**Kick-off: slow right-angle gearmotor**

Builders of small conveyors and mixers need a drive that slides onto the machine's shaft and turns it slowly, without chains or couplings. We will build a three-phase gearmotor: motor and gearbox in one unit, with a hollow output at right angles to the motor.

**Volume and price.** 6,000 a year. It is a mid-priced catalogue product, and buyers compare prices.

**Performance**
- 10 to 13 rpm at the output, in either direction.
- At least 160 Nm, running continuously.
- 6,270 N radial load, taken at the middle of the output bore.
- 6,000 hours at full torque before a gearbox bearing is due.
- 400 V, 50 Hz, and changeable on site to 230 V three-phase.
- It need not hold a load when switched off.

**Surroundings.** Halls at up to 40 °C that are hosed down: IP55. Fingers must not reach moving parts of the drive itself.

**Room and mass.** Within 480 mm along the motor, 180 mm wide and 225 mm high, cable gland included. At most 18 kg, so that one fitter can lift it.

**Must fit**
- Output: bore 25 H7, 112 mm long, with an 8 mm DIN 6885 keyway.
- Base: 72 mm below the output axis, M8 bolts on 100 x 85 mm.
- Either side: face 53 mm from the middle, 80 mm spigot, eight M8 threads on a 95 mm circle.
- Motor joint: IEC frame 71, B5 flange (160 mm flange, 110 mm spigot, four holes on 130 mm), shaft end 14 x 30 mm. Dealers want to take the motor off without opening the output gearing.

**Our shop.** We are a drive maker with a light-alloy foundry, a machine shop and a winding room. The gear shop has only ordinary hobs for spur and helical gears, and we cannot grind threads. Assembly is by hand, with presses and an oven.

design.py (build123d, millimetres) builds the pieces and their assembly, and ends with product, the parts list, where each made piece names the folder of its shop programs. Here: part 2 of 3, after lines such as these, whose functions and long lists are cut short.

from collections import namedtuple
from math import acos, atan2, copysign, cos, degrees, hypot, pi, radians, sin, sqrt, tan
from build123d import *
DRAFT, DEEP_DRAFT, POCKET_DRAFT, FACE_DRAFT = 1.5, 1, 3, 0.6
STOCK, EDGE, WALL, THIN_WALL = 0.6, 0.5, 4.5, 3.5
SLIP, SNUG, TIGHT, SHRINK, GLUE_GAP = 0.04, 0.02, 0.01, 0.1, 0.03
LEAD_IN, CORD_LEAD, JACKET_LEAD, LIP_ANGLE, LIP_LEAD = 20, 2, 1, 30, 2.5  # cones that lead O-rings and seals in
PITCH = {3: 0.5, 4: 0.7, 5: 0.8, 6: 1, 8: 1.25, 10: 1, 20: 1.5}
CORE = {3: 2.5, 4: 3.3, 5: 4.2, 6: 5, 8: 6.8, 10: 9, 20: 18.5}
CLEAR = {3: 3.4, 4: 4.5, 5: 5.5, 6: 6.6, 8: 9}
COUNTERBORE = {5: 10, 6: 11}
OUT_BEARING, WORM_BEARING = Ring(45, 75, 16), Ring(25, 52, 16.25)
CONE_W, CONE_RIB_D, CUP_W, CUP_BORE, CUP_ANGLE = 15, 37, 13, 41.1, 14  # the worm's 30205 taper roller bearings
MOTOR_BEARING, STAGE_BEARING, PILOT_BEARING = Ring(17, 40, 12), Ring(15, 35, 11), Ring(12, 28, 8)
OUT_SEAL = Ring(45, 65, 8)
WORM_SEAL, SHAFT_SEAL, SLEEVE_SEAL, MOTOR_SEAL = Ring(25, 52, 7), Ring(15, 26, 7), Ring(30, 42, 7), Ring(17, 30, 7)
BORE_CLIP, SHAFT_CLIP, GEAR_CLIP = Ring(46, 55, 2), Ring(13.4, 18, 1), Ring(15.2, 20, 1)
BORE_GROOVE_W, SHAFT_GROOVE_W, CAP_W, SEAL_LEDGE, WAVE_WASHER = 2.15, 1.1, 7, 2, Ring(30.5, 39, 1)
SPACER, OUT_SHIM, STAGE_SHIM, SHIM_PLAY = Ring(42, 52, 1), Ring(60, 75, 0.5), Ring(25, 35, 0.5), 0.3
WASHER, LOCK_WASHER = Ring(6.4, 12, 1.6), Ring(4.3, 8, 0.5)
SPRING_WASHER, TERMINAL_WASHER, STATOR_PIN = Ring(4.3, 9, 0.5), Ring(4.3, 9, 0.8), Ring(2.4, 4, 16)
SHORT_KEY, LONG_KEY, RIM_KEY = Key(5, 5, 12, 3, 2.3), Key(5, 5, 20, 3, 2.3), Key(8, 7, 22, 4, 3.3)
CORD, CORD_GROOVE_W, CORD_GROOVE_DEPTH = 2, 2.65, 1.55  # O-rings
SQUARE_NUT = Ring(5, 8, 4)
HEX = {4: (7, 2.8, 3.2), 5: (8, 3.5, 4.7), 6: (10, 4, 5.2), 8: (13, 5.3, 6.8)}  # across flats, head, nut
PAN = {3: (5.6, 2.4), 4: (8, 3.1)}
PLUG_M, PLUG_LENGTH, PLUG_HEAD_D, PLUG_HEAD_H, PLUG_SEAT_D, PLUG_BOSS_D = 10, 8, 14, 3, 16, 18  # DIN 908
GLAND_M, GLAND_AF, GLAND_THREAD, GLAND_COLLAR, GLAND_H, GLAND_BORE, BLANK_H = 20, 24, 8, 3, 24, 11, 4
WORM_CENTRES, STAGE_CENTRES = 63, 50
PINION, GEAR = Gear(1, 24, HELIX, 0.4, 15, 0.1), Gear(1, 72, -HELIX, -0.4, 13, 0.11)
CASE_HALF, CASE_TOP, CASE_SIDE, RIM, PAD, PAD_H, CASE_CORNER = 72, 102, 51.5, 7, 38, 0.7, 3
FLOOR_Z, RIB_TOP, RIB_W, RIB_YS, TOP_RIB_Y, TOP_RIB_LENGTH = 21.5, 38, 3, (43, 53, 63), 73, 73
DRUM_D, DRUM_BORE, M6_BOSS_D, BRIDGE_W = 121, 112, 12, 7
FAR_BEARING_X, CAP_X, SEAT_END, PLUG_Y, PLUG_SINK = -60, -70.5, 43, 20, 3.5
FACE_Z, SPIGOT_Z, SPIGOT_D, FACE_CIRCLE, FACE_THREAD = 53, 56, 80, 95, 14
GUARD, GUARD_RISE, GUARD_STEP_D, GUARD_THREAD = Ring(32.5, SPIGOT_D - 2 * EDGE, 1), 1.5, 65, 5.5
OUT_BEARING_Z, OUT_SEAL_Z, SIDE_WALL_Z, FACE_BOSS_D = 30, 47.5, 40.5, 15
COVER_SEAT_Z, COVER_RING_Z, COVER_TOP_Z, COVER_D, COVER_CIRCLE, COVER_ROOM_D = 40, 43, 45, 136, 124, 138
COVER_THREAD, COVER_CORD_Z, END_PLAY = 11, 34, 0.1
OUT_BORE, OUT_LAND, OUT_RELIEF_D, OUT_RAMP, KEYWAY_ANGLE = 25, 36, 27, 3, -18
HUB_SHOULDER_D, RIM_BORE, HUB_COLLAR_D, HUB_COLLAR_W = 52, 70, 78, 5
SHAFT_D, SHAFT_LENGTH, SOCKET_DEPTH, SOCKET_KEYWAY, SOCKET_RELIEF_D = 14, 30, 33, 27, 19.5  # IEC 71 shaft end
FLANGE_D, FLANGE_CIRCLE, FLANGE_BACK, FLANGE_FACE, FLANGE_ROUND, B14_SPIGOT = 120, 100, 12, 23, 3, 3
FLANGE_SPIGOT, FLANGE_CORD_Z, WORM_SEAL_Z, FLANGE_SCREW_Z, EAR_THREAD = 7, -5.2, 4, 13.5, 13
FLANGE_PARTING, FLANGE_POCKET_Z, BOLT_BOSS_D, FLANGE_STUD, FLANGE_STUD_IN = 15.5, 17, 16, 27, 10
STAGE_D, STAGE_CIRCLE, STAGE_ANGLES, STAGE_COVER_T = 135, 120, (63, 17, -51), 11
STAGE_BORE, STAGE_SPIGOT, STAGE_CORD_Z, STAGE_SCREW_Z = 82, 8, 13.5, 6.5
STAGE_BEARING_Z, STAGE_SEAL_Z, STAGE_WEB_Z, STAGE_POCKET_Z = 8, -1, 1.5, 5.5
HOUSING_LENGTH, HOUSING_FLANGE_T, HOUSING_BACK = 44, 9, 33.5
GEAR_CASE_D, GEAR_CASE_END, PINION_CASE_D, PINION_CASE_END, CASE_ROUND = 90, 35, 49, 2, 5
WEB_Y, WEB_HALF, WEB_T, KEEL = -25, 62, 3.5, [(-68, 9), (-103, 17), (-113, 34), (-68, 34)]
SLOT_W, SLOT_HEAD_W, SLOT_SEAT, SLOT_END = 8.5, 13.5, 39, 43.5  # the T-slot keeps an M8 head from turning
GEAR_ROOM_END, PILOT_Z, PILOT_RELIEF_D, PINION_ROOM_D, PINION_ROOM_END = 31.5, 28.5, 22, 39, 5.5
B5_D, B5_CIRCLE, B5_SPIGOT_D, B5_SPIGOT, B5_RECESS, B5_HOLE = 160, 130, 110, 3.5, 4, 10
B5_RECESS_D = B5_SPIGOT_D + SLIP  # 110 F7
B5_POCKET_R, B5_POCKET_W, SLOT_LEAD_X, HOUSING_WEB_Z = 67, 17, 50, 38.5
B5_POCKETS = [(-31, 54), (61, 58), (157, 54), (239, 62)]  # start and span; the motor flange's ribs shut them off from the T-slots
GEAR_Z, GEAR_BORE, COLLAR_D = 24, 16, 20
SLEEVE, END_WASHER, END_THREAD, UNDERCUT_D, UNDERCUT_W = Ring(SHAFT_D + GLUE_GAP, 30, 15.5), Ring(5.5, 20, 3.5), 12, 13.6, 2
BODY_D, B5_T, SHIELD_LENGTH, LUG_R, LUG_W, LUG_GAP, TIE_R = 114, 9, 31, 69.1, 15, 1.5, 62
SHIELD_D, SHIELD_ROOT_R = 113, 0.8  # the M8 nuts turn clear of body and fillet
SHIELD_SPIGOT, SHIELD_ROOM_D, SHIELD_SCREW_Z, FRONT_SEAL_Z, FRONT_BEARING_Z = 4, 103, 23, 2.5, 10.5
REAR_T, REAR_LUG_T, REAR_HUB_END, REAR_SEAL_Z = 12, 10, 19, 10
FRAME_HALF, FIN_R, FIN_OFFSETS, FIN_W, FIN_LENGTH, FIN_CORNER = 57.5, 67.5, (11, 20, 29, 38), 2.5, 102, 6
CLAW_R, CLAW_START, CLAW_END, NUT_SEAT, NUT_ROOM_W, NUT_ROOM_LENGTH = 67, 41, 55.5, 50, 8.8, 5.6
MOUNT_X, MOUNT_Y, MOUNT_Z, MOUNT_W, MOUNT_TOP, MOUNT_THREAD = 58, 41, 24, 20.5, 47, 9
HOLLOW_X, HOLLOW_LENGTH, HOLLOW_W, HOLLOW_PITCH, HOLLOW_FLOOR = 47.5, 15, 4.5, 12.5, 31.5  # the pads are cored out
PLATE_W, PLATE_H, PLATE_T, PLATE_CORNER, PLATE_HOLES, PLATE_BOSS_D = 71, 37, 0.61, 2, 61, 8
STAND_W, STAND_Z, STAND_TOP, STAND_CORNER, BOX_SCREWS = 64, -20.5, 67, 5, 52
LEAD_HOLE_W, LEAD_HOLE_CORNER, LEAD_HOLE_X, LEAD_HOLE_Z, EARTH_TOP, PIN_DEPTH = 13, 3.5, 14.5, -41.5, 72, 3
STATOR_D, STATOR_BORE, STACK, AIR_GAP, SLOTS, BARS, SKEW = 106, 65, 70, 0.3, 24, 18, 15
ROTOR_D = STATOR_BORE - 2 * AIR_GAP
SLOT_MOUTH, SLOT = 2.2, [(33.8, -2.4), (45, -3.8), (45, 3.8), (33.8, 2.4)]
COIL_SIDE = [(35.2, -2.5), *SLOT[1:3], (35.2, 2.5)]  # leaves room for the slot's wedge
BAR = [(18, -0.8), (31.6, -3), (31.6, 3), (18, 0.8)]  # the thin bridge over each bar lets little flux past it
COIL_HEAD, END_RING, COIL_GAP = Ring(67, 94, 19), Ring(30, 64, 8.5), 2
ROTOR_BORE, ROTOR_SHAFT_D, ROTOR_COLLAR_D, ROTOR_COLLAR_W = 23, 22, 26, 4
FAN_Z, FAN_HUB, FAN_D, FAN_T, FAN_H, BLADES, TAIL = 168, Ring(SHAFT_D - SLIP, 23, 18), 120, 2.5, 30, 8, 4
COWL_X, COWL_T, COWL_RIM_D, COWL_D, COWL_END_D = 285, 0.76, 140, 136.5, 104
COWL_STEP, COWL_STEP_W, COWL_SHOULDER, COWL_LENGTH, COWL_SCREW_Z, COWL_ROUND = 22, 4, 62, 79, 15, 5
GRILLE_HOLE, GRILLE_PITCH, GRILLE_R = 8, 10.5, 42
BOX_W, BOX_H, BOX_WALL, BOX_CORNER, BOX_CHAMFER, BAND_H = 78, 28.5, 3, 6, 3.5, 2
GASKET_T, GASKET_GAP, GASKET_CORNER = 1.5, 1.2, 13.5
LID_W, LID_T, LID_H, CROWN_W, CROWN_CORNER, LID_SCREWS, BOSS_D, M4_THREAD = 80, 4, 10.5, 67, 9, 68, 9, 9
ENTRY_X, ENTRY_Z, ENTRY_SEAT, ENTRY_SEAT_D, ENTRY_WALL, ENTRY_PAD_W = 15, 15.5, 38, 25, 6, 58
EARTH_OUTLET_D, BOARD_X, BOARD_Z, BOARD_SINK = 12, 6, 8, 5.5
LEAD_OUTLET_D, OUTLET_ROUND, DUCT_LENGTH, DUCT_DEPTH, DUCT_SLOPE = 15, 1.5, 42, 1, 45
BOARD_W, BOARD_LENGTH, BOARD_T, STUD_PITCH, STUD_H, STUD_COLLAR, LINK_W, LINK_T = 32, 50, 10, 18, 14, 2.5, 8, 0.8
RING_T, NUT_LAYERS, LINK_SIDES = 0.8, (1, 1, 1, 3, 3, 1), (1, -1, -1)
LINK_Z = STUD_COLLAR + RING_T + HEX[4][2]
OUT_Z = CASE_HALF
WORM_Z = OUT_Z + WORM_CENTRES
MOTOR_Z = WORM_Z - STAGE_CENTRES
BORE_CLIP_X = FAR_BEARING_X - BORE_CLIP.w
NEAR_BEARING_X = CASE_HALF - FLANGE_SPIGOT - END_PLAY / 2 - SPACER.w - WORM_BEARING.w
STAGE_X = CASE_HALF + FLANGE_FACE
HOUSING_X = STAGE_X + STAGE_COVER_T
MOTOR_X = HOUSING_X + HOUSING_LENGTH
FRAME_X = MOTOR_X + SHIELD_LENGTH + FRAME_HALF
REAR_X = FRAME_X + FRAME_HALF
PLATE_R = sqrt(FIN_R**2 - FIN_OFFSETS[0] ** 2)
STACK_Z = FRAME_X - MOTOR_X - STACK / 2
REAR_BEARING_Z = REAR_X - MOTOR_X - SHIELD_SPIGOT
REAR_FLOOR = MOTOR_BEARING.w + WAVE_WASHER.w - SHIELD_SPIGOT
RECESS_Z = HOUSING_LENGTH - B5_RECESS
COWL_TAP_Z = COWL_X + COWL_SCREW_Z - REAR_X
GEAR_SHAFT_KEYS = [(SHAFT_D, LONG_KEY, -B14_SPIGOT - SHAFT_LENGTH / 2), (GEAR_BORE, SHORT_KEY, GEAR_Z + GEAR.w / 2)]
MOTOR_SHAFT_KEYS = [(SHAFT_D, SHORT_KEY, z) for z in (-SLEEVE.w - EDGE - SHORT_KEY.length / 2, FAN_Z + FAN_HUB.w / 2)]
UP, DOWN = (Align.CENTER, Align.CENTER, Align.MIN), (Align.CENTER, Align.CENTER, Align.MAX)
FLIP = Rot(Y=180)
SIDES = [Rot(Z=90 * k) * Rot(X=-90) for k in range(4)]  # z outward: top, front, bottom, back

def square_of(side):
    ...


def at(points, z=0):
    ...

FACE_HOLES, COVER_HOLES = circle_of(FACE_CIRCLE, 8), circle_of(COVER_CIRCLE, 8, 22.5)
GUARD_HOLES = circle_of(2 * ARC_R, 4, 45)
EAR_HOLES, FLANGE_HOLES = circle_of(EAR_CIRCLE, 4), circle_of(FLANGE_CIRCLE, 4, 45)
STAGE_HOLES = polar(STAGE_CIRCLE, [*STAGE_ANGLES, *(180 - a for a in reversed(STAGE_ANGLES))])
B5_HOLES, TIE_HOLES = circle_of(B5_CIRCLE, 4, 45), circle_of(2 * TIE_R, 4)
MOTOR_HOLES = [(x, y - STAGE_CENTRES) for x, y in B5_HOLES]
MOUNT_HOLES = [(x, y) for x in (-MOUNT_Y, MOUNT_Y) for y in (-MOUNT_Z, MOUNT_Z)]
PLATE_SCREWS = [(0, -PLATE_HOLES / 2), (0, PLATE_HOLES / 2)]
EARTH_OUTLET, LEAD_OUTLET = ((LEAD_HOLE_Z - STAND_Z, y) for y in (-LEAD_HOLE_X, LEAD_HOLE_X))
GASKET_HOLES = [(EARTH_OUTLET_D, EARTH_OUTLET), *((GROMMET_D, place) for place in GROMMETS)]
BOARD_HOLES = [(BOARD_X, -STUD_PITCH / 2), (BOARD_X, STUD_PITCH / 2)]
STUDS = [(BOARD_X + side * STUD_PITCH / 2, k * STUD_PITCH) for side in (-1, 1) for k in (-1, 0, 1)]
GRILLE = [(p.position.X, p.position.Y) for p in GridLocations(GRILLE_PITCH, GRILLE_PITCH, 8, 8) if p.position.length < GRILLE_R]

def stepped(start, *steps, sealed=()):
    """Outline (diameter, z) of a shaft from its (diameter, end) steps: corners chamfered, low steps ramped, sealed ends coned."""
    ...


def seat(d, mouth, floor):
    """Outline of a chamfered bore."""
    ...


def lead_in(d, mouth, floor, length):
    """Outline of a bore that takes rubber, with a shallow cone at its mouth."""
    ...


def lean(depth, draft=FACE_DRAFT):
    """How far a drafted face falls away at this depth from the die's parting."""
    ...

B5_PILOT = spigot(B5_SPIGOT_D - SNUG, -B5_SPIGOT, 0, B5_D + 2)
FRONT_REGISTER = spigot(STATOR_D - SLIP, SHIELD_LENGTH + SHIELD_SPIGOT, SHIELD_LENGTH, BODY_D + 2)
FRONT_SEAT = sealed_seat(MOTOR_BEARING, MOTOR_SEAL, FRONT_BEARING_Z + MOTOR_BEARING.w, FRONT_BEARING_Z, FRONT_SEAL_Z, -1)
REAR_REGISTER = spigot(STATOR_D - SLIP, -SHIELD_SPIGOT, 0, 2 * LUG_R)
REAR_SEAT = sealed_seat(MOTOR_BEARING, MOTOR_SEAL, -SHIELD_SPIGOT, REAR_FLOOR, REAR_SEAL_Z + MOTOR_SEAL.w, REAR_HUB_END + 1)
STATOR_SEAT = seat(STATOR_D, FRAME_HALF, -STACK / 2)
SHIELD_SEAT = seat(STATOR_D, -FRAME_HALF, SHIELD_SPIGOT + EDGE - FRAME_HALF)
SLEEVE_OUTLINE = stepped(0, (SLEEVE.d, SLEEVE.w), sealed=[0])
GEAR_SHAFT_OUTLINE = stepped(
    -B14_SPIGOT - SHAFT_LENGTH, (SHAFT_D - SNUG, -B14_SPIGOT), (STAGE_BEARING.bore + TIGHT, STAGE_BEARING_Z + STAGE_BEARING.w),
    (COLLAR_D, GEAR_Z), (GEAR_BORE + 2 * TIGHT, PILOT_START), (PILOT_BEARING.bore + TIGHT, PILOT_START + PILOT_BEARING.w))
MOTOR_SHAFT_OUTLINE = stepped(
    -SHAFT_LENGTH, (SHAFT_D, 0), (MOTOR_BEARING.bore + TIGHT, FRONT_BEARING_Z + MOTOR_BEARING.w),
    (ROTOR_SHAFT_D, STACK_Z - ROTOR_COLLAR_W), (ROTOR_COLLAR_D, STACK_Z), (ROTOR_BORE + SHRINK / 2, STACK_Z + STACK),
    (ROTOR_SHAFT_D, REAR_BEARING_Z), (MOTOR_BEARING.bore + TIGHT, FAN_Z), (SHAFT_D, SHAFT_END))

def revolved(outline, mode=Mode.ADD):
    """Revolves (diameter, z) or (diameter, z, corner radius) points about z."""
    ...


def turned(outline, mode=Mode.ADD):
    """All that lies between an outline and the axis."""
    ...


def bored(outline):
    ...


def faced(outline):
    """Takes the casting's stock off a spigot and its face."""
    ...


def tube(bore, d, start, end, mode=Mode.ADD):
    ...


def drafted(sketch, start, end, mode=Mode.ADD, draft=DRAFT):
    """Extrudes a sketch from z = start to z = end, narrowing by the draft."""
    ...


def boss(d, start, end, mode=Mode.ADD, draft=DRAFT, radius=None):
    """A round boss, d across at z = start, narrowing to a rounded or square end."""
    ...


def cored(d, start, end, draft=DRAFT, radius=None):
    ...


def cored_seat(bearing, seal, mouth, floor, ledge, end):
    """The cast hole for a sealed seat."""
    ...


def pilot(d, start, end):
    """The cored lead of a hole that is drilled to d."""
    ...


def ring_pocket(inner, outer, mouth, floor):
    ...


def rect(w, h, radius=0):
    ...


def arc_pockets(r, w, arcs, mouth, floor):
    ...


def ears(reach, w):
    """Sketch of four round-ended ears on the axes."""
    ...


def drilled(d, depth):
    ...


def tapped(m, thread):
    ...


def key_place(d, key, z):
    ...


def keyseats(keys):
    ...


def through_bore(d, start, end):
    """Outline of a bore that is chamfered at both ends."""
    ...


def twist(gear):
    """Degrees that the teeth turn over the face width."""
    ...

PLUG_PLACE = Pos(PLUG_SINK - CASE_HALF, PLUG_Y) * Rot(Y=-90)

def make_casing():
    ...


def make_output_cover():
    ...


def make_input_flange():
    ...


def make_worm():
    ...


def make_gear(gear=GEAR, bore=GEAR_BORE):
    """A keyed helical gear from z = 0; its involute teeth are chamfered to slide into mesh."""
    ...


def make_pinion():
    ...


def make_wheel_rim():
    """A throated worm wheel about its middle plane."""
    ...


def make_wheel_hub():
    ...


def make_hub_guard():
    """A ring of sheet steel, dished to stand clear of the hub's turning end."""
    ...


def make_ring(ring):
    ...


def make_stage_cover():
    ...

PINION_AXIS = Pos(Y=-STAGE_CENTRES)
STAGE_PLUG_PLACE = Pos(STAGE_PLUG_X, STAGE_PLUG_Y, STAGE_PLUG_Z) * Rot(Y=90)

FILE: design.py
def stage_housing_casting():
    face, floor = HOUSING_LENGTH + STOCK, RECESS_Z + STOCK
    with BuildPart() as casting:
        boss(STAGE_D, -STOCK, HOUSING_FLANGE_T, radius=2)
        with Locations(PINION_AXIS):
            boss(B5_D, face, HOUSING_BACK, radius=2)
        with BuildSketch(Plane.XZ):
            Polygon((0, HOUSING_FLANGE_T), (B5_D, HOUSING_FLANGE_T - lean(B5_D)), (B5_D, HOUSING_BACK + lean(B5_D)), (0, HOUSING_BACK), align=None)
            mirror(about=Plane.YZ)
        extrude(amount=B5_D, both=True, mode=Mode.SUBTRACT)
        boss(GEAR_CASE_D, 0, GEAR_CASE_END, draft=DEEP_DRAFT, radius=CASE_ROUND)
        with Locations(PINION_AXIS):
            boss(PINION_CASE_D, GEAR_CASE_END, PINION_CASE_END, radius=CASE_ROUND / 2)
        with Locations(Pos(0, WEB_Y, HOUSING_LENGTH / 2) * Rot(Y=90)), Locations(Pos(), FLIP):
            drafted(rect(HOUSING_BACK, WEB_T + 2 * lean(WEB_HALF)), 0, WEB_HALF, draft=FACE_DRAFT)
        with BuildSketch(Plane.YZ) as keel:
            Polygon(*KEEL, align=None)
            fillet(keel.vertices().sort_by_distance(KEEL[1])[0], CASE_ROUND)
        extrude(amount=WALL / 2, both=True)
        with Locations(STAGE_PLUG_PLACE):
            boss(PLUG_BOSS_D, -2 * PLUG_LENGTH, STOCK)
            pilot(CORE[PLUG_M], STOCK, 2 - PLUG_LENGTH)
        cored(STAGE_BORE - 2 * STOCK, -STOCK, GEAR_ROOM_END, DEEP_DRAFT, radius=1.5)
        boss(PILOT_BEARING.d + 2 * WALL, GEAR_ROOM_END, PILOT_Z)
        cored(PILOT_BEARING.d - 2 * STOCK, PILOT_Z, PILOT_Z + PILOT_BEARING.w - STOCK)
        cored(PILOT_RELIEF_D, PILOT_Z, PILOT_Z + PILOT_BEARING.w + STOCK)
        with Locations(PINION_AXIS):
            cored(B5_SPIGOT_D - 2 * STOCK, face, HOUSING_WEB_Z)
            boss(SLEEVE_SEAL.d + 2 * THIN_WALL, HOUSING_WEB_Z, floor)
            cored(SLEEVE_SEAL.d - 2 * STOCK, floor, floor - SLEEVE_SEAL.w)
            cored(PINION_ROOM_D, floor, PINION_ROOM_END, radius=1.5)
            arc_pockets(B5_POCKET_R, B5_POCKET_W, B5_POCKETS, face, HOUSING_WEB_Z)
        boss(PILOT_BEARING.d + THIN_WALL, HOUSING_WEB_Z, floor)
        with Locations(MOTOR_HOLES[2:]):
            pilot(CLEAR[8], face, HOUSING_BACK + 2)
        with BuildSketch() as slot_leads:
            for x, y in MOTOR_HOLES[:2]:
                SlotCenterPoint((copysign(SLOT_LEAD_X, x), y), (copysign(SLOT_END, x), y), SLOT_W - STOCK)
        drafted(slot_leads.sketch, face, HOUSING_BACK + THIN_WALL, Mode.SUBTRACT)
    return casting.part


def make_stage_housing():
    with BuildPart() as housing:
        add(stage_housing_casting())
        Box(2 * B5_D, 2 * B5_D, HOUSING_LENGTH, align=UP, mode=Mode.INTERSECT)
        bored(lead_in(STAGE_BORE, 0, STAGE_SPIGOT + EDGE, CORD_LEAD))
        tube(0, PILOT_BEARING.d, PILOT_Z, PILOT_Z + PILOT_BEARING.w + END_PLAY, Mode.SUBTRACT)
        with Locations(PINION_AXIS):
            bored(seat(B5_RECESS_D, HOUSING_LENGTH, RECESS_Z) + lead_in(SLEEVE_SEAL.d, RECESS_Z, RECESS_Z - SLEEVE_SEAL.w, JACKET_LEAD))
        with Locations(at(STAGE_HOLES, HOUSING_FLANGE_T)):
            drilled(CLEAR[6], HOUSING_FLANGE_T)
        with Locations(MOTOR_HOLES[2:]):
            Hole(CLEAR[8] / 2)
        # The gear case covers the upper bolts' heads, so these bolts slide in from the sides.
        for w, start, end in ((SLOT_W, SLOT_SEAT, HOUSING_LENGTH), (SLOT_HEAD_W, HOUSING_BACK, SLOT_SEAT)):
            with BuildSketch(Plane.XY.offset(start)):
                for x, y in MOTOR_HOLES[:2]:
                    SlotCenterPoint((2 * x, y), (copysign(SLOT_END, x), y), w)
            extrude(amount=end - start, mode=Mode.SUBTRACT)
        with Locations(STAGE_PLUG_PLACE):
            tube(0, PLUG_BOSS_D, 0, STOCK, Mode.SUBTRACT)
            drilled(PLUG_M, 2 * PLUG_LENGTH)
    return housing.part


def make_shaft(outline, keys, clip, clip_z):
    with BuildPart() as shaft:
        turned(outline)
        tube(clip.bore, clip.d, clip_z, clip_z + SHAFT_GROOVE_W, Mode.SUBTRACT)
        keyseats(keys)
    return shaft.part


def make_gear_shaft():
    return make_shaft(GEAR_SHAFT_OUTLINE, GEAR_SHAFT_KEYS, GEAR_CLIP, GEAR_Z + GEAR.w)


def make_sleeve():
    with BuildPart() as sleeve:
        turned(SLEEVE_OUTLINE)
        Hole(SLEEVE.bore / 2)
    return sleeve.part


def make_end_washer():
    return make_ring(END_WASHER)


# Motor
def flange_shield_casting():
    tip, back, hub = SHIELD_LENGTH + SHIELD_SPIGOT + STOCK, -B5_SPIGOT - STOCK, FRONT_BEARING_Z + MOTOR_BEARING.w
    with BuildPart() as casting:
        boss(B5_D, -STOCK, B5_T, radius=1)
        root_d = SHIELD_D + 2 * lean(SHIELD_LENGTH + STOCK - B5_T, DEEP_DRAFT)
        turned([(B5_CIRCLE, 0), (B5_CIRCLE, B5_T), (root_d, B5_T, SHIELD_ROOT_R), (SHIELD_D, SHIELD_LENGTH + STOCK)])
        drafted(ears(LUG_R, LUG_W + 1), B5_T, SHIELD_LENGTH - LUG_GAP, draft=DEEP_DRAFT)
        boss(STATOR_D + 2 * STOCK, SHIELD_LENGTH, tip)
        boss(B5_SPIGOT_D + 2 * STOCK, -STOCK, back)
        cored(B5_SPIGOT_D - 2 * THIN_WALL, back, FRONT_BEARING_Z - WALL, POCKET_DRAFT, radius=1)
        cored(SHIELD_ROOM_D, tip, FRONT_BEARING_Z, DEEP_DRAFT, radius=1)
        boss(MOTOR_SEAL.d + 2 * THIN_WALL, FRONT_BEARING_Z, EDGE)
        boss(MOTOR_BEARING.d + 2 * WALL, FRONT_BEARING_Z, hub)
        drafted(ears(STATOR_D / 2, RIB_W), FRONT_BEARING_Z, hub - RIB_W)
        cored_seat(MOTOR_BEARING, MOTOR_SEAL, hub, FRONT_BEARING_Z, FRONT_SEAL_Z, 0)
        ring_pocket(B5_SPIGOT_D + 2 * THIN_WALL, B5_D - 2 * THIN_WALL, -STOCK, B5_T - WALL)
        with PolarLocations(B5_POCKET_R, 12):
            drafted(rect(B5_POCKET_W + WALL, 2 * RIB_W), B5_T - WALL, -STOCK)
        with Locations(B5_HOLES + TIE_HOLES):
            boss(BOLT_BOSS_D, B5_T - WALL, -STOCK)
        with Locations(B5_HOLES):
            pilot(B5_HOLE, -STOCK, B5_T - 2)
        with Locations(TIE_HOLES):
            pilot(COUNTERBORE[5], -STOCK, SHIELD_SCREW_Z - STOCK)
    return casting.part


def make_flange_shield():
    with BuildPart() as shield:
        add(flange_shield_casting())
        faced(B5_PILOT)
        faced(FRONT_REGISTER)
        bored(FRONT_SEAT)
        with Locations(B5_HOLES):
            Hole(B5_HOLE / 2)
        with Locations(FLIP), Locations(TIE_HOLES):
            CounterBoreHole(CLEAR[5] / 2, COUNTERBORE[5] / 2, SHIELD_SCREW_Z)
    return shield.part


def rear_shield_casting():
    tip = -SHIELD_SPIGOT - STOCK
    with BuildPart() as casting:
        boss(BODY_D, -STOCK, REAR_T, radius=WALL)
        with PolarLocations(LUG_R + STOCK - LUG_W, 4):
            drafted(rect(2 * LUG_W, LUG_W), -STOCK, REAR_LUG_T)
        boss(STATOR_D + 2 * STOCK, -STOCK, tip)
        cored(SHIELD_ROOM_D, tip, REAR_T - WALL, radius=1)
        boss(MOTOR_BEARING.d + 2 * WALL, REAR_T - WALL, tip)
        boss(MOTOR_SEAL.d + 2 * WALL, REAR_T, REAR_HUB_END, radius=1.5)
        cored_seat(MOTOR_BEARING, MOTOR_SEAL, tip, REAR_FLOOR, REAR_SEAL_Z + MOTOR_SEAL.w, REAR_HUB_END)
        with Locations(TIE_HOLES):
            pilot(CLEAR[5], REAR_LUG_T, 1)
    return casting.part


def make_rear_shield():
    with BuildPart() as shield:
        add(rear_shield_casting())
        Cylinder(LUG_R, BODY_D, mode=Mode.INTERSECT)
        faced(REAR_REGISTER)
        bored(REAR_SEAT)
        with Locations(TIE_HOLES):
            Hole(CLEAR[5] / 2)
        with Locations(SIDES), Locations((0, -COWL_TAP_Z, LUG_R)):
            drilled(4, LUG_R - TIE_R)
    return shield.part


STAND_PLACE = SIDES[0] * Pos(Y=-STAND_Z)
EARTH_PLACE = SIDES[0] * Pos(-LEAD_HOLE_X, -LEAD_HOLE_Z, EARTH_TOP)
PIN_PLACE = STAND_PLACE * Pos(Z=STATOR_D / 2)
CLAWS = [end * side for end in (Pos(), FLIP) for side in SIDES]
TIES = [claw * Pos(0, CLAW_END, TIE_R) * SIDES[0] for claw in CLAWS]


def motor_frame_casting():
    end, root = FRAME_HALF + STOCK, STATOR_D / 2
    with BuildPart() as casting:
        for aside in FIN_OFFSETS:
            with Locations(SIDES), GridLocations(2 * aside, 0, 2, 1):
                drafted(rect(FIN_W, FIN_LENGTH), sqrt(root**2 - aside**2), sqrt(FIN_R**2 - aside**2))
        turned([(2 * FIN_R + 2, way * (FIN_LENGTH + EDGE) / 2, FIN_CORNER) for way in (-1, 1)], Mode.INTERSECT)
        with Locations(STAND_PLACE):
            drafted(rect(STAND_W + 1, STAND_W + 1, STAND_CORNER), MOUNT_Y, STAND_TOP, draft=DEEP_DRAFT)
            drafted(rect(STAND_W - 2 * BOX_WALL, STAND_W - 2 * BOX_WALL, 2), STAND_TOP, STATOR_BORE / 2, Mode.SUBTRACT)
            with Locations(square_of(BOX_SCREWS)):
                boss(BOSS_D - EDGE, MOUNT_Y, STAND_TOP, draft=DEEP_DRAFT)
        with Locations(CLAWS), Locations((0, (CLAW_START + CLAW_END) / 2)):
            drafted(rect(LUG_W - 1, CLAW_END - CLAW_START, 1.5), root, CLAW_R)
        # The nut pocket under the terminal box is walled in, so that its screw hole lets no water past the gasket.
        with Locations(SIDES[0] * Pos(Y=CLAW_START)):
            drafted(rect(LUG_W - 1, LUG_W + 2 * THIN_WALL, 1.5), root, STAND_TOP)
        with Locations(EARTH_PLACE):
            boss(BOSS_D, root - EARTH_TOP, 0, draft=DEEP_DRAFT)
        with Locations(CLAWS):
            with Locations((0, NUT_SEAT - NUT_ROOM_LENGTH / 2)):
                drafted(rect(NUT_ROOM_W, NUT_ROOM_LENGTH), CLAW_R, root, Mode.SUBTRACT, DEEP_DRAFT)
            with Locations((0, CLAW_START)):
                drafted(rect(CLEAR[5], LUG_W - 1), CLAW_R, root, Mode.SUBTRACT)
        with Locations(SIDES[1::2]), GridLocations(MOUNT_TOP + FIN_OFFSETS[2], 2 * MOUNT_Z, 2, 2):
            drafted(rect(MOUNT_TOP - FIN_OFFSETS[2] + 1, MOUNT_W + 1, 1), FIN_OFFSETS[3], MOUNT_X, draft=DEEP_DRAFT)
        with Locations(SIDES[1::2]), Locations(MOUNT_HOLES):
            pilot(CORE[5], MOUNT_X, MOUNT_X - MOUNT_THREAD - 1)
        with Locations(SIDES[::2]), GridLocations(2 * HOLLOW_X, 2 * MOUNT_Z, 2, 2), GridLocations(0, HOLLOW_PITCH, 1, 2):
            drafted(rect(HOLLOW_LENGTH, HOLLOW_W, 1), MOUNT_TOP + 1, HOLLOW_FLOOR, Mode.SUBTRACT)
        with Locations(SIDES[1]), Locations(PLATE_SCREWS):
            boss(PLATE_BOSS_D, root, PLATE_R)
        Cylinder(BODY_D / 2, 2 * end)
        with Locations(Pos(), FLIP):
            cored(STATOR_D - STOCK, end, 0, DEEP_DRAFT)
        with Locations(SIDES[0] * Pos(LEAD_HOLE_X, -LEAD_HOLE_Z)):
            drafted(rect(LEAD_HOLE_W, LEAD_HOLE_W, LEAD_HOLE_CORNER), BODY_D / 2, MOUNT_TOP, Mode.SUBTRACT, POCKET_DRAFT)
    return casting.part


def make_motor_frame():
    with BuildPart() as frame:
        add(motor_frame_casting())
        Box(B5_D, B5_D, 2 * FRAME_HALF, mode=Mode.INTERSECT)
        bored(STATOR_SEAT)
        bored(SHIELD_SEAT)
        with Locations(PIN_PLACE * Pos(Z=WALL)):
            drilled(STATOR_PIN.d, WALL + PIN_DEPTH)
        with Locations(TIES):
            drilled(CLEAR[5], CLAW_END - CLAW_START)
        with Locations(SIDES[1::2]), Locations(at(MOUNT_HOLES, MOUNT_X)):
            tapped(5, MOUNT_THREAD)
        with Locations(SIDES[1]), Locations(at(PLATE_SCREWS, PLATE_R)):
            tapped(3, PLATE_BOSS_D - 1)
        with Locations(STAND_PLACE), Locations(at(square_of(BOX_SCREWS), STAND_TOP)):
            tapped(4, M4_THREAD + 1)
        with Locations(EARTH_PLACE):
            tapped(4, M4_THREAD)
    return frame.part


def make_stator_core():
    with BuildPart() as core:
        with BuildSketch():
            Circle((STATOR_D + SHRINK) / 2)
            Circle(STATOR_BORE / 2, mode=Mode.SUBTRACT)
            with PolarLocations(0, SLOTS):
                Polygon(*SLOT, align=None, mode=Mode.SUBTRACT)
            with PolarLocations(STATOR_BORE / 2, SLOTS):
                Rectangle(2 * SLOT_MOUTH, SLOT_MOUTH, mode=Mode.SUBTRACT)
        extrude(amount=STACK)
        with Locations(Pos(Z=STACK / 2) * PIN_PLACE * Pos(Z=WALL)):
            drilled(STATOR_PIN.d, WALL + PIN_DEPTH)
    return core.part


def make_winding():
    with BuildPart() as winding:
        with BuildSketch(Plane.XY.offset(-COIL_GAP)), PolarLocations(0, SLOTS):
            Polygon(*COIL_SIDE, align=None)
        extrude(amount=STACK + 2 * COIL_GAP)
        with Locations(Pos(Z=STACK + COIL_GAP), Pos(Z=-COIL_GAP) * FLIP):
            bore, d, w = COIL_HEAD
            revolved([(bore, 0), (d, 0), (d, w, w / 3), (bore, w, w / 3)])
    return winding.part


def rotor_bars(mode):
    with BuildSketch() as section:
        Polygon(*BAR, align=None)
    with PolarLocations(0, BARS):
        add(Solid.extrude_linear_with_rotation(section.face(), (0, 0, 0), (0, 0, STACK), SKEW), mode=mode)


def make_rotor_core():
    with BuildPart() as core:
        tube(ROTOR_BORE, ROTOR_D, 0, STACK)
        rotor_bars(Mode.SUBTRACT)
    return core.part


def make_end_rings():
    with BuildPart() as end_rings, Locations(FLIP, Pos(Z=STACK)):
        boss(END_RING.d, 0, END_RING.w, draft=DEEP_DRAFT, radius=1)
        cored(END_RING.bore, END_RING.w, 0, POCKET_DRAFT)
    return end_rings.part


def make_cage():
    with BuildPart() as cage:
        add(make_end_rings())
        rotor_bars(Mode.ADD)
    return cage.part


def make_motor_shaft():
    with BuildPart() as shaft:
        add(make_shaft(MOTOR_SHAFT_OUTLINE, MOTOR_SHAFT_KEYS, SHAFT_CLIP, FAN_Z + FAN_HUB.w))
        tube(UNDERCUT_D, SLEEVE.d, -UNDERCUT_W, 0, Mode.SUBTRACT)
        with Locations(FLIP * Pos(Z=SHAFT_LENGTH)):
            tapped(5, END_THREAD)
    return shaft.part


def make_fan():
    with BuildPart() as fan:
        boss(FAN_D, 0, FAN_T)
        with PolarLocations(FAN_D / 3, BLADES):
            drafted(rect(FAN_D / 3 - 1, FAN_T), FAN_T, FAN_H, draft=DEEP_DRAFT)
        with PolarLocations(FAN_D / 8, BLADES):
            drafted(rect(FAN_D / 8, FAN_T - EDGE), FAN_T, FAN_HUB.w / 2, draft=DEEP_DRAFT)
        boss(FAN_HUB.d, FAN_T, FAN_HUB.w, draft=DEEP_DRAFT)
        # The bore is cored from both ends to a waist, and grips the shaft all along.
        with Locations(Pos(), Pos(Z=FAN_HUB.w) * Rot(X=180)):
            cored(FAN_HUB.bore, 0, FAN_HUB.w / 2, FACE_DRAFT)
            with Locations((SHAFT_D / 2, 0)):
                drafted(rect(2 * SHORT_KEY.in_hub, SHORT_KEY.w + lean(FAN_HUB.w)), 0, FAN_HUB.w / 2, Mode.SUBTRACT, FACE_DRAFT)
    return fan.part


def cowl_outline(inset):
    """Outline of the cowl's skin, inset from the outside."""
    kink, cone = inset / 6, inset * tan(radians(22.5))
    return [(COWL_RIM_D - 2 * inset, 0), (COWL_RIM_D - 2 * inset, COWL_STEP - kink, COWL_ROUND - inset),
            (COWL_D - 2 * inset, COWL_STEP + COWL_STEP_W - kink, COWL_ROUND + inset),
            (COWL_D - 2 * inset, COWL_SHOULDER - cone, COWL_ROUND - inset),
            (COWL_END_D - 2 * cone, COWL_LENGTH - inset, COWL_ROUND - inset)]


def make_cowl():
    with BuildPart() as cowl:
        turned(cowl_outline(0))
        bored(cowl_outline(COWL_T))
        with BuildSketch(Plane.XY.offset(COWL_LENGTH)), Locations(GRILLE):
            RectangleRounded(GRILLE_HOLE, GRILLE_HOLE, 1)
        extrude(amount=-COWL_T, mode=Mode.SUBTRACT)
        with Locations(SIDES[:2]), Locations((0, -COWL_SCREW_Z)):
            Hole(CLEAR[4] / 2)
    return cowl.part


def make_rating_plate():
    with BuildPart() as plate:
        with BuildSketch():
            RectangleRounded(PLATE_H, PLATE_W, PLATE_CORNER)
            with Locations(PLATE_SCREWS):
                Circle(CLEAR[3] / 2, mode=Mode.SUBTRACT)
        extrude(amount=PLATE_T)
    return plate.part


ENTRIES = [Pos(x, -ENTRY_SEAT, ENTRY_Z) * Rot(X=90) for x in (-ENTRY_X, ENTRY_X)]

def terminal_box_casting():
    room = BOX_W - 2 * BOX_WALL
    with BuildPart() as casting:
        drafted(rect(BOX_W, BOX_W, BOX_CORNER), BOX_H, 0)
        chamfer(casting.edges().group_by(Axis.Z)[0], BOX_CHAMFER)
        drafted(rect(LID_W, LID_W, BOX_CORNER), BOX_H, BOX_H - BAND_H)
        with Locations((0, (ENTRY_WALL - LID_W) / 2)):
            drafted(rect(ENTRY_PAD_W, ENTRY_WALL), BOX_H, ENTRY_Z)
        with Locations((0, (ENTRY_WALL - BOX_WALL) / 2)):
            drafted(rect(room, room + BOX_WALL - ENTRY_WALL, BOX_CORNER), BOX_H, BOX_WALL, Mode.SUBTRACT)
        with BuildPart(mode=Mode.PRIVATE) as posts:
            with Locations(square_of(LID_SCREWS + WALL)):
                boss(BOSS_D + 2 * WALL - 2, BOX_WALL, BOX_H)
            drafted(rect(BOX_W - 2, BOX_W - 2, BOX_CORNER), BOX_H, 0, Mode.INTERSECT)
        add(posts.part)
        # The floor dips between the board's bosses, where the far row's leads pass under the board.
        with Locations((BOARD_X, 0)):
            drafted(rect(DUCT_LENGTH, STUD_PITCH, BOX_CORNER), BOX_WALL, BOX_WALL - DUCT_DEPTH, Mode.SUBTRACT, DUCT_SLOPE)
        with Locations(BOARD_HOLES):
            boss(BOSS_D, BOX_WALL - DUCT_DEPTH, BOARD_Z)
        for d, place in ((EARTH_OUTLET_D, EARTH_OUTLET), (LEAD_OUTLET_D, LEAD_OUTLET)):
            with Locations(place):
                cored(d, BOX_WALL, 0, POCKET_DRAFT)
        fillet(casting.edges(Select.LAST).filter_by(GeomType.CIRCLE).sort_by(Axis.Z)[-1], OUTLET_ROUND)
    return casting.part


def make_terminal_box():
    with BuildPart() as box:
        add(terminal_box_casting())
        with Locations(at(square_of(LID_SCREWS), BOX_H)):
            tapped(4, M4_THREAD)
        with Locations(BOARD_HOLES):
            Hole(4 / 2)
        with Locations(square_of(BOX_SCREWS)):
            Hole(CLEAR[4] / 2)
        with Locations(ENTRIES):
            tube(0, ENTRY_SEAT_D, 0, BOX_WALL, Mode.SUBTRACT)
            drilled(GLAND_M, ENTRY_WALL + 1)
    return box.part


def make_terminal_lid():
    with BuildPart() as lid:
        drafted(rect(LID_W, LID_W, BOX_CORNER), 0, LID_T, draft=POCKET_DRAFT)
        for inset, start, mode in ((0, LID_T, Mode.ADD), (BOX_WALL - EDGE, 0, Mode.SUBTRACT)):
            with BuildSketch(mode=Mode.PRIVATE) as crown:
                Rectangle(CROWN_W - 2 * inset, CROWN_W - 2 * inset)
                chamfer(crown.vertices(), CROWN_CORNER - inset / 2)
                fillet(crown.vertices(), BOX_WALL)
            drafted(crown.sketch, start, LID_H - inset, mode, 2 * POCKET_DRAFT)
            fillet(lid.edges().filter_by_position(Axis.Z, LID_H - inset - EDGE, LID_H - inset + EDGE), 1)
        with Locations(square_of(LID_SCREWS)):
            cored(CLEAR[4] + EDGE, 0, LID_T, POCKET_DRAFT)
    return lid.part


def make_box_gasket():
    """Covers the whole stand; its two small holes are the grommets that grip the leads' sleeves."""
    with BuildPart() as gasket:
        with BuildSketch():
            RectangleRounded(STAND_W, STAND_W, STAND_CORNER)
            for d, place in GASKET_HOLES + [(CLEAR[4], square_of(BOX_SCREWS))]:
                with Locations(place):
                    Circle(d / 2, mode=Mode.SUBTRACT)
        extrude(amount=GASKET_T)
    return gasket.part


def make_lid_gasket():
    with BuildPart() as gasket:
        with BuildSketch():
            RectangleRounded(LID_W - 1, LID_W - 1, BOX_CORNER)
            RectangleRounded(LID_SCREWS, LID_SCREWS, GASKET_CORNER, mode=Mode.SUBTRACT)
            with Locations(square_of(LID_SCREWS)):
                Circle(CLEAR[4] / 2, mode=Mode.SUBTRACT)
        extrude(amount=GASKET_T)
    return gasket.part


# Bought parts
def make_bearing(size):
    """Inner ring with its track, and outer ring with the balls that run in it."""
    # Balls and cage are drawn as one solid ring
    between = size.bore + 0.32 * (size.d - size.bore)
    with BuildPart() as outer:
        tube(between + 0.1, size.d, 0, size.w)
        for z in (0, size.w - 0.3):
            tube(0, size.d - (between - size.bore), z, z + 0.3, Mode.SUBTRACT)
        chamfer(outer.edges().filter_by(GeomType.CIRCLE).sort_by(SortBy.RADIUS)[-2:], EDGE)
        tube(between - 0.9, size.d, size.w / 3, 2 * size.w / 3)
    with BuildPart() as inner:
        revolved([*through_bore(size.bore, 0, size.w), (between, size.w), (between, 0)])
        tube(between - 1, size.d, size.w / 3 - SNUG, 2 * size.w / 3 + SNUG, Mode.SUBTRACT)
    return inner.part, outer.part


def make_taper_bearing(size):
    """Cone with its rollers, its back face at z = 0, and the cup that lifts off it."""
    # Rollers and cage are drawn as one solid ring
    def race(z, play=0):
        return CUP_BORE + 2 * lean(size.w - z, CUP_ANGLE) - play, z

    front = size.w - CUP_W
    with BuildPart() as cone:
        revolved([*through_bore(size.bore, 0, CONE_W), race(CONE_W, SLIP), race(front + 1, SLIP), (CONE_RIB_D, front - 1), (CONE_RIB_D, 0)])
    with BuildPart() as cup:
        revolved([*stepped(front, (size.d, size.w)), race(size.w), race(front)])
    return cone.part, cup.part


def make_shim(size):
    return make_ring(size._replace(d=size.d - SHIM_PLAY))


def make_seal(size):
    """A lip seal with its closed side at z = 0; the lip is drawn free, a little inside the shaft."""
    bore, d, w = size
    with BuildPart() as seal:
        revolved([(bore + 0.4, 0), (d - 1, 0), (d, 0.5), (d, w - 0.5), (d - 1, w), (d - 3, w), (d - 3, 2),
                  (bore + 4, 2), (bore + 4, w - 1), (bore + 1, w - 1), (bore - 0.4, w - 2), (bore - 0.4, w - 3)])
    return seal.part


def make_end_cap():
    with BuildPart() as cap:
        turned(stepped(0, (WORM_BEARING.d, CAP_W)))
        tube(0, WORM_BEARING.d - 4, 2, CAP_W, Mode.SUBTRACT)
    return cap.part


def make_o_ring(bore):
    """The ring that seals this bore, stretched onto the floor of its groove."""
    with BuildPart() as ring:
        Torus((bore + CORD) / 2 - CORD_GROOVE_DEPTH, CORD / 2)
    return ring.part


def make_circlip(size):
    with BuildPart() as clip:
        tube(size.bore, size.d, 0, size.w)
        with Locations((-size.d / 2, 0)):
            Box(size.d / 2, size.d / 6, 2 * size.w, mode=Mode.SUBTRACT)
    return clip.part


def make_key(key):
    with BuildPart() as part:
        with BuildSketch():
            SlotOverall(key.length, key.w)
        extrude(amount=key.h)
    return part.part


def hexagon(af, start, end, mode=Mode.ADD):
    """A hexagon: a socket, or a head with its corners turned off."""
    with BuildPart() as prism:
        with BuildSketch(Plane.XY.offset(start)):
            RegularPolygon(af / 2, 6, major_radius=False)
        extrude(amount=end - start)
        if mode == Mode.ADD:
            turned([(0.96 * af, start), (1.2 * af, start + af / 14), (1.2 * af, end - af / 14), (0.96 * af, end)], Mode.INTERSECT)
    add(prism.part, mode=mode)


def make_cap_screw(m, length):
    with BuildPart() as screw:
        turned(stepped(-length, (m, 0), (1.5 * m + 1, m)))
        hexagon(m - 1, m / 2, m, Mode.SUBTRACT)
    return screw.part


def make_bolt(m, length):
    with BuildPart() as bolt:
        turned(stepped(-length, (m, 1)))
        hexagon(HEX[m][0], 0, HEX[m][1])
    return bolt.part


def make_nut(m):
    with BuildPart() as nut:
        hexagon(HEX[m][0], 0, HEX[m][2])
        Hole(m / 2)
    return nut.part


def make_square_nut():
    with BuildPart() as nut:
        Box(SQUARE_NUT.d, SQUARE_NUT.d, SQUARE_NUT.w, align=UP)
        Hole(SQUARE_NUT.bore / 2)
    return nut.part


def make_flange_stud():
    with BuildPart() as stud:
        turned(stepped(-FLANGE_STUD, (6, 0)))
    return stud.part


def make_pan_screw(m, length):
    d, h = PAN[m]
    with BuildPart() as screw:
        turned([(m - 0.8, -length), (m, 0.4 - length), (m, 0), (d, 0), (d, h, 0.6 * h)])
        with Locations(Pos(Z=h), Pos(Z=h) * Rot(Z=90)):
            Box(m, m / 4, h, mode=Mode.SUBTRACT)
    return screw.part


def make_oil_plug():
    with BuildPart() as plug:
        turned(stepped(-PLUG_LENGTH, (PLUG_M, 0), (PLUG_HEAD_D, PLUG_HEAD_H)))
        hexagon(PLUG_M / 2, -2, PLUG_HEAD_H, Mode.SUBTRACT)
    return plug.part


def make_gland():
    with BuildPart() as gland:
        turned([(GLAND_M, -GLAND_THREAD), (GLAND_M, 0), (GLAND_AF - 1.5, 0), (GLAND_AF - 1.5, GLAND_H, 4)])
        hexagon(GLAND_AF, GLAND_COLLAR, GLAND_H / 3)
        hexagon(GLAND_AF, GLAND_H / 2 - 1, GLAND_H - 5)
        Hole(GLAND_BORE / 2)
        tube(0, GLAND_BORE, GLAND_H - 6, GLAND_H - 4)
    return gland.part


def make_blanking_plug():
    with BuildPart() as plug:
        turned([(GLAND_M, -GLAND_THREAD), (GLAND_M, 0), (GLAND_AF, 0), (GLAND_AF, BLANK_H, 1)])
    return plug.part


def make_terminal_board():
    with BuildPart() as board:
        with BuildSketch():
            with Locations((BOARD_X, 0)):
                RectangleRounded(BOARD_W, BOARD_LENGTH, BOX_WALL)
            with Locations(BOARD_HOLES):
                Circle(CLEAR[4] / 2, mode=Mode.SUBTRACT)
        extrude(amount=BOARD_T)
        with Locations(at(STUDS, BOARD_T)):
            drilled(4, BOARD_T / 2)
        with Locations(at(BOARD_HOLES, BOARD_T)):
            drilled(PAN[4][0] + EDGE, BOARD_SINK)
    return board.part


def make_terminal_stud():
    with BuildPart() as stud:
        tube(0, 4, -BOARD_T / 2, STUD_H)
        tube(0, LINK_W, 0, STUD_COLLAR)
    return stud.part


def make_link():
    with BuildPart() as link:
        with BuildSketch():
            RectangleRounded(LINK_W, LINK_W + STUD_PITCH, LINK_W / 2 - 1)
            with GridLocations(0, STUD_PITCH, 1, 2):
                Circle(CLEAR[4] / 2, mode=Mode.SUBTRACT)
        extrude(amount=LINK_T)
    return link.part


def along_x(x, z):
    """A place on a shaft that runs along the product: the piece's z points to the fan, its y up."""
    return Pos(x, 0, z) * Plane.YZ.location


def copies(name, last, first=1):
    return [f"{name}-{k}" for k in range(first, last + 1)]


def rings(name, k):
    return [f"{name} inner-{k}", f"{name} outer-{k}"]


def put(names, way=None, travel=40, **more):
    step = {"put": [names] if isinstance(names, str) else names, **more}
    return {**step, "from": way, "travel": travel} if way else step


def made(name, material, finish, **more):
    return {name: {"folder": name.lower().replace(" ", "_"), "material": material, "finish": finish, **more}}


def bought(what, material, finish, grams, *threads, **more):
    return {"bought": what, "material": material, "finish": finish, "grams": grams, "threads": list(threads), **more}


def thread(m, end, start=0, male=True):
    return {"male": male, "d": m, "pitch": PITCH[m], "from": [0, 0, start], "to": [0, 0, end]}


def fit(size, d, z, x=0, y=0, position=0.03):
    """A bore, spigot or journal, named by its diameter and a point of its axis."""
    return {"at": (x, y, z), "d": d, "size": size, "position": position, "ra": 1.6}


def journal(d, z):
    return {**fit("js5", d, z, position=0.01), "ra": 0.4}


def small_journal(bearing, z):
    """A seat 0.002 to 0.01 over the bore, within k6, which leaves a small ball bearing some of its clearance."""
    return {**journal(bearing.bore + TIGHT, z), "size": "h5"}


def shoulder(d, z):
    """A face that sets end play, held close enough for the range of the shims."""
    return {"at": (0, -d / 2, z), "place": 0.05}


def limits(*features):
    return {"general": "ISO 2768-mK", "features": list(features)}


if __name__ == "__main__":
    case = Pos(Z=OUT_Z) * Rot(X=90)
    wheel = case * Rot(Z=KEYWAY_ANGLE)
    worm, flange, stage, housing = (along_x(x, WORM_Z) for x in (0, CASE_HALF, STAGE_X, HOUSING_X))
    motor, frame, rear, cowl = (along_x(x, MOTOR_Z) for x in (MOTOR_X, FRAME_X, REAR_X, COWL_X))
    stack = motor * Pos(Z=STACK_Z)
    overhang = STAGE_X + GEAR_Z - (MOTOR_X - SLEEVE.w - PINION.w)
    rotor = motor * Rot(Z=180 / PINION.teeth - twist(PINION) * overhang / PINION.w)
    pinion = rotor * Pos(Z=-SLEEVE.w - PINION.w)
    box = Pos(FRAME_X + STAND_Z, 0, MOTOR_Z + STAND_TOP + GASKET_GAP)
    lid, board = box * Pos(Z=BOX_H + GASKET_GAP), box * Pos(Z=BOARD_Z + BOARD_T)
    gasket = Pos(Z=-(GASKET_T + GASKET_GAP) / 2)
    plate = frame * SIDES[1] * Pos(Z=PLATE_R)

    out_places = [case * side * Pos(Z=OUT_BEARING_Z) for side in (Pos(), FLIP)]
    worm_places = [worm * Pos(Z=FAR_BEARING_X + WORM_BEARING.w) * FLIP, worm * Pos(Z=NEAR_BEARING_X)]
    motor_places = [motor * Pos(Z=z) for z in (FRONT_BEARING_Z, REAR_BEARING_Z)]
    seal_places = [motor * Pos(Z=FRONT_SEAL_Z), rear * Pos(Z=REAR_SEAL_Z + MOTOR_SEAL.w) * FLIP]
    key_places = [stage * key_place(*GEAR_SHAFT_KEYS[1]), *(rotor * key_place(*key) for key in MOTOR_SHAFT_KEYS)]
    top_places = [board * Pos(*p, LINK_Z + layers * LINK_T) for p, layers in zip(STUDS, NUT_LAYERS)]
    nut_places = [*(board * p for p in at(STUDS, STUD_COLLAR + RING_T)), *(place * Pos(Z=SPRING_WASHER.w) for place in top_places)]
    earth_places = [frame * EARTH_PLACE * Pos(Z=k * TERMINAL_WASHER.w) for k in range(3)]
    bolt_places = [housing * Pos(x, y, SLOT_SEAT if y > -STAGE_CENTRES else HOUSING_BACK + lean(abs(x) - 4)) * FLIP for x, y in MOTOR_HOLES]
    tie_places = [*(motor * p * FLIP for p in at(TIE_HOLES, SHIELD_SCREW_Z)), *(rear * p for p in at(TIE_HOLES, REAR_LUG_T))]
    box_places = [*(box * p for p in at(square_of(BOX_SCREWS), BOX_WALL)), *(lid * p for p in at(square_of(LID_SCREWS), LID_T))]

    out_inner, out_outer = make_bearing(OUT_BEARING)
    worm_inner, worm_outer = make_taper_bearing(WORM_BEARING)
    shaft_inner, shaft_outer = make_bearing(STAGE_BEARING)
    motor_inner, motor_outer = make_bearing(MOTOR_BEARING)
    pilot_inner, pilot_outer = make_bearing(PILOT_BEARING)
    out_seal, motor_seal, oil_plug, short_key = make_seal(OUT_SEAL), make_seal(MOTOR_SEAL), make_oil_plug(), make_key(SHORT_KEY)
    cover_screw, flange_screw, stage_screw, tie_screw = (make_cap_screw(*size) for size in ((6, 16), (6, 25), (6, 20), (5, 25)))
    box_screw, earth_screw, cowl_screw, plate_screw = (make_pan_screw(*size) for size in ((4, 12), (4, 10), (4, 5), (3, 6)))
    terminal_nut, stage_nut, motor_nut = (make_nut(m) for m in (4, 6, 8))
    tie_nut, flange_stud, motor_bolt = make_square_nut(), make_flange_stud(), make_bolt(8, 30)
    out_shim, lock_washer, spring_washer, terminal_washer = make_shim(OUT_SHIM), *map(make_ring, (LOCK_WASHER, SPRING_WASHER, TERMINAL_WASHER))
    washer, stud, link, hub_guard = make_ring(WASHER), make_terminal_stud(), make_link(), make_hub_guard()

    assembly = Compound(children=[
        case * make_casing(),  # Casing-1
        case * make_output_cover(),  # Output cover-1
        flange * make_input_flange(),  # Input flange-1
        worm * make_worm(),  # Worm-1
        wheel * make_wheel_hub(),  # Wheel hub-1
        wheel * make_wheel_rim(),  # Wheel rim-1
        wheel * key_place(RIM_BORE, RIM_KEY, 0) * make_key(RIM_KEY),  # Rim key-1
        *[place * out_inner for place in out_places],  # Output bearing inner
        *[place * out_outer for place in out_places],  # Output bearing outer
        *[place * Pos(Z=OUT_BEARING.w) * out_shim for place in out_places],  # Output shim
        *[place * worm_inner for place in worm_places],  # Worm bearing inner
        *[place * worm_outer for place in worm_places],  # Worm bearing outer
        worm * Pos(Z=NEAR_BEARING_X + WORM_BEARING.w) * make_shim(SPACER),  # Spacer-1
        worm * Pos(Z=BORE_CLIP_X) * make_circlip(BORE_CLIP),  # Bore circlip-1
        worm * Pos(Z=CAP_X) * make_end_cap(),  # End cap-1
        *[case * side * Pos(Z=OUT_SEAL_Z + OUT_SEAL.w) * FLIP * out_seal for side in (Pos(), FLIP)],  # Output seal
        *[case * side * Pos(Z=SPIGOT_Z) * hub_guard for side in (Pos(), FLIP)],  # Hub guard
        *[case * side * p * plate_screw for side in (Pos(), FLIP) for p in at(GUARD_HOLES, SPIGOT_Z + GUARD.w)],  # Guard screw
        flange * Pos(Z=WORM_SEAL_Z + WORM_SEAL.w) * FLIP * make_seal(WORM_SEAL),  # Input seal-1
        case * Pos(Z=COVER_CORD_Z + CORD_GROOVE_W / 2) * make_o_ring(DRUM_BORE),  # Cover O-ring-1
        flange * Pos(Z=FLANGE_CORD_Z + CORD_GROOVE_W / 2) * make_o_ring(WORM_BEARING.d),  # Flange O-ring-1
        *[place * oil_plug for place in (case * PLUG_PLACE, housing * STAGE_PLUG_PLACE)],  # Oil plug
        *[case * p * washer for p in at(COVER_HOLES, COVER_TOP_Z)],  # Cover washer
        *[case * p * cover_screw for p in at(COVER_HOLES, COVER_TOP_Z + WASHER.w)],  # Cover screw
        *[flange * p * flange_screw for p in at(EAR_HOLES, FLANGE_SCREW_Z)],  # Flange screw
        *[stage * p * flange_stud for p in at(FLANGE_HOLES, FLANGE_STUD_IN)],  # Flange stud
        *[flange * p * FLIP * stage_nut for p in at(FLANGE_HOLES, FLANGE_BACK)],  # Flange nut
        stage * make_stage_cover(),  # Stage cover-1
        housing * make_stage_housing(),  # Stage housing-1
        stage * make_gear_shaft(),  # Gear shaft-1
        stage * Pos(Z=GEAR_Z) * make_gear(),  # Gear-1
        stage * key_place(*GEAR_SHAFT_KEYS[0]) * make_key(LONG_KEY),  # Worm key-1
        *[place * short_key for place in key_places],  # Shaft key
        stage * Pos(Z=GEAR_Z + GEAR.w) * make_circlip(GEAR_CLIP),  # Gear circlip-1
        rotor * Pos(Z=FAN_Z + FAN_HUB.w) * make_circlip(SHAFT_CLIP),  # Shaft circlip-1
        stage * Pos(Z=STAGE_BEARING_Z) * shaft_inner,  # Shaft bearing inner-1
        stage * Pos(Z=STAGE_BEARING_Z) * shaft_outer,  # Shaft bearing outer-1
        stage * Pos(Z=STAGE_BEARING_Z - STAGE_SHIM.w) * make_shim(STAGE_SHIM),  # Stage shim-1
        *[place * motor_inner for place in motor_places],  # Motor bearing inner
        *[place * motor_outer for place in motor_places],  # Motor bearing outer
        housing * Pos(Z=PILOT_Z) * pilot_inner,  # Pilot bearing inner-1
        housing * Pos(Z=PILOT_Z) * pilot_outer,  # Pilot bearing outer-1
        stage * Pos(Z=STAGE_SEAL_Z) * make_seal(SHAFT_SEAL),  # Shaft seal-1
        *[place * motor_seal for place in seal_places],  # Motor seal
        motor * Pos(Z=-B5_RECESS) * FLIP * make_seal(SLEEVE_SEAL),  # Sleeve seal-1
        stage * Pos(Z=STAGE_CORD_Z + CORD_GROOVE_W / 2) * make_o_ring(STAGE_BORE),  # Stage O-ring-1
        *[stage * p * FLIP * stage_screw for p in at(STAGE_HOLES, STAGE_SCREW_Z)],  # Stage screw
        *[housing * Pos(x, y, HOUSING_FLANGE_T - lean(abs(x) - 3)) * stage_nut for x, y in STAGE_HOLES],  # Stage nut
        rotor * Pos(Z=-SLEEVE.w) * make_sleeve(),  # Sleeve-1
        pinion * make_pinion(),  # Pinion-1
        pinion * FLIP * make_end_washer(),  # End washer-1
        pinion * FLIP * Pos(Z=END_WASHER.w) * make_bolt(5, 12),  # End bolt-1
        *[place * motor_bolt for place in bolt_places],  # Motor bolt
        *[motor * p * motor_nut for p in at(B5_HOLES, B5_T)],  # Motor nut
        motor * make_flange_shield(),  # Flange shield-1
        frame * make_motor_frame(),  # Motor frame-1
        rear * make_rear_shield(),  # Rear shield-1
        stack * make_stator_core(),  # Stator core-1
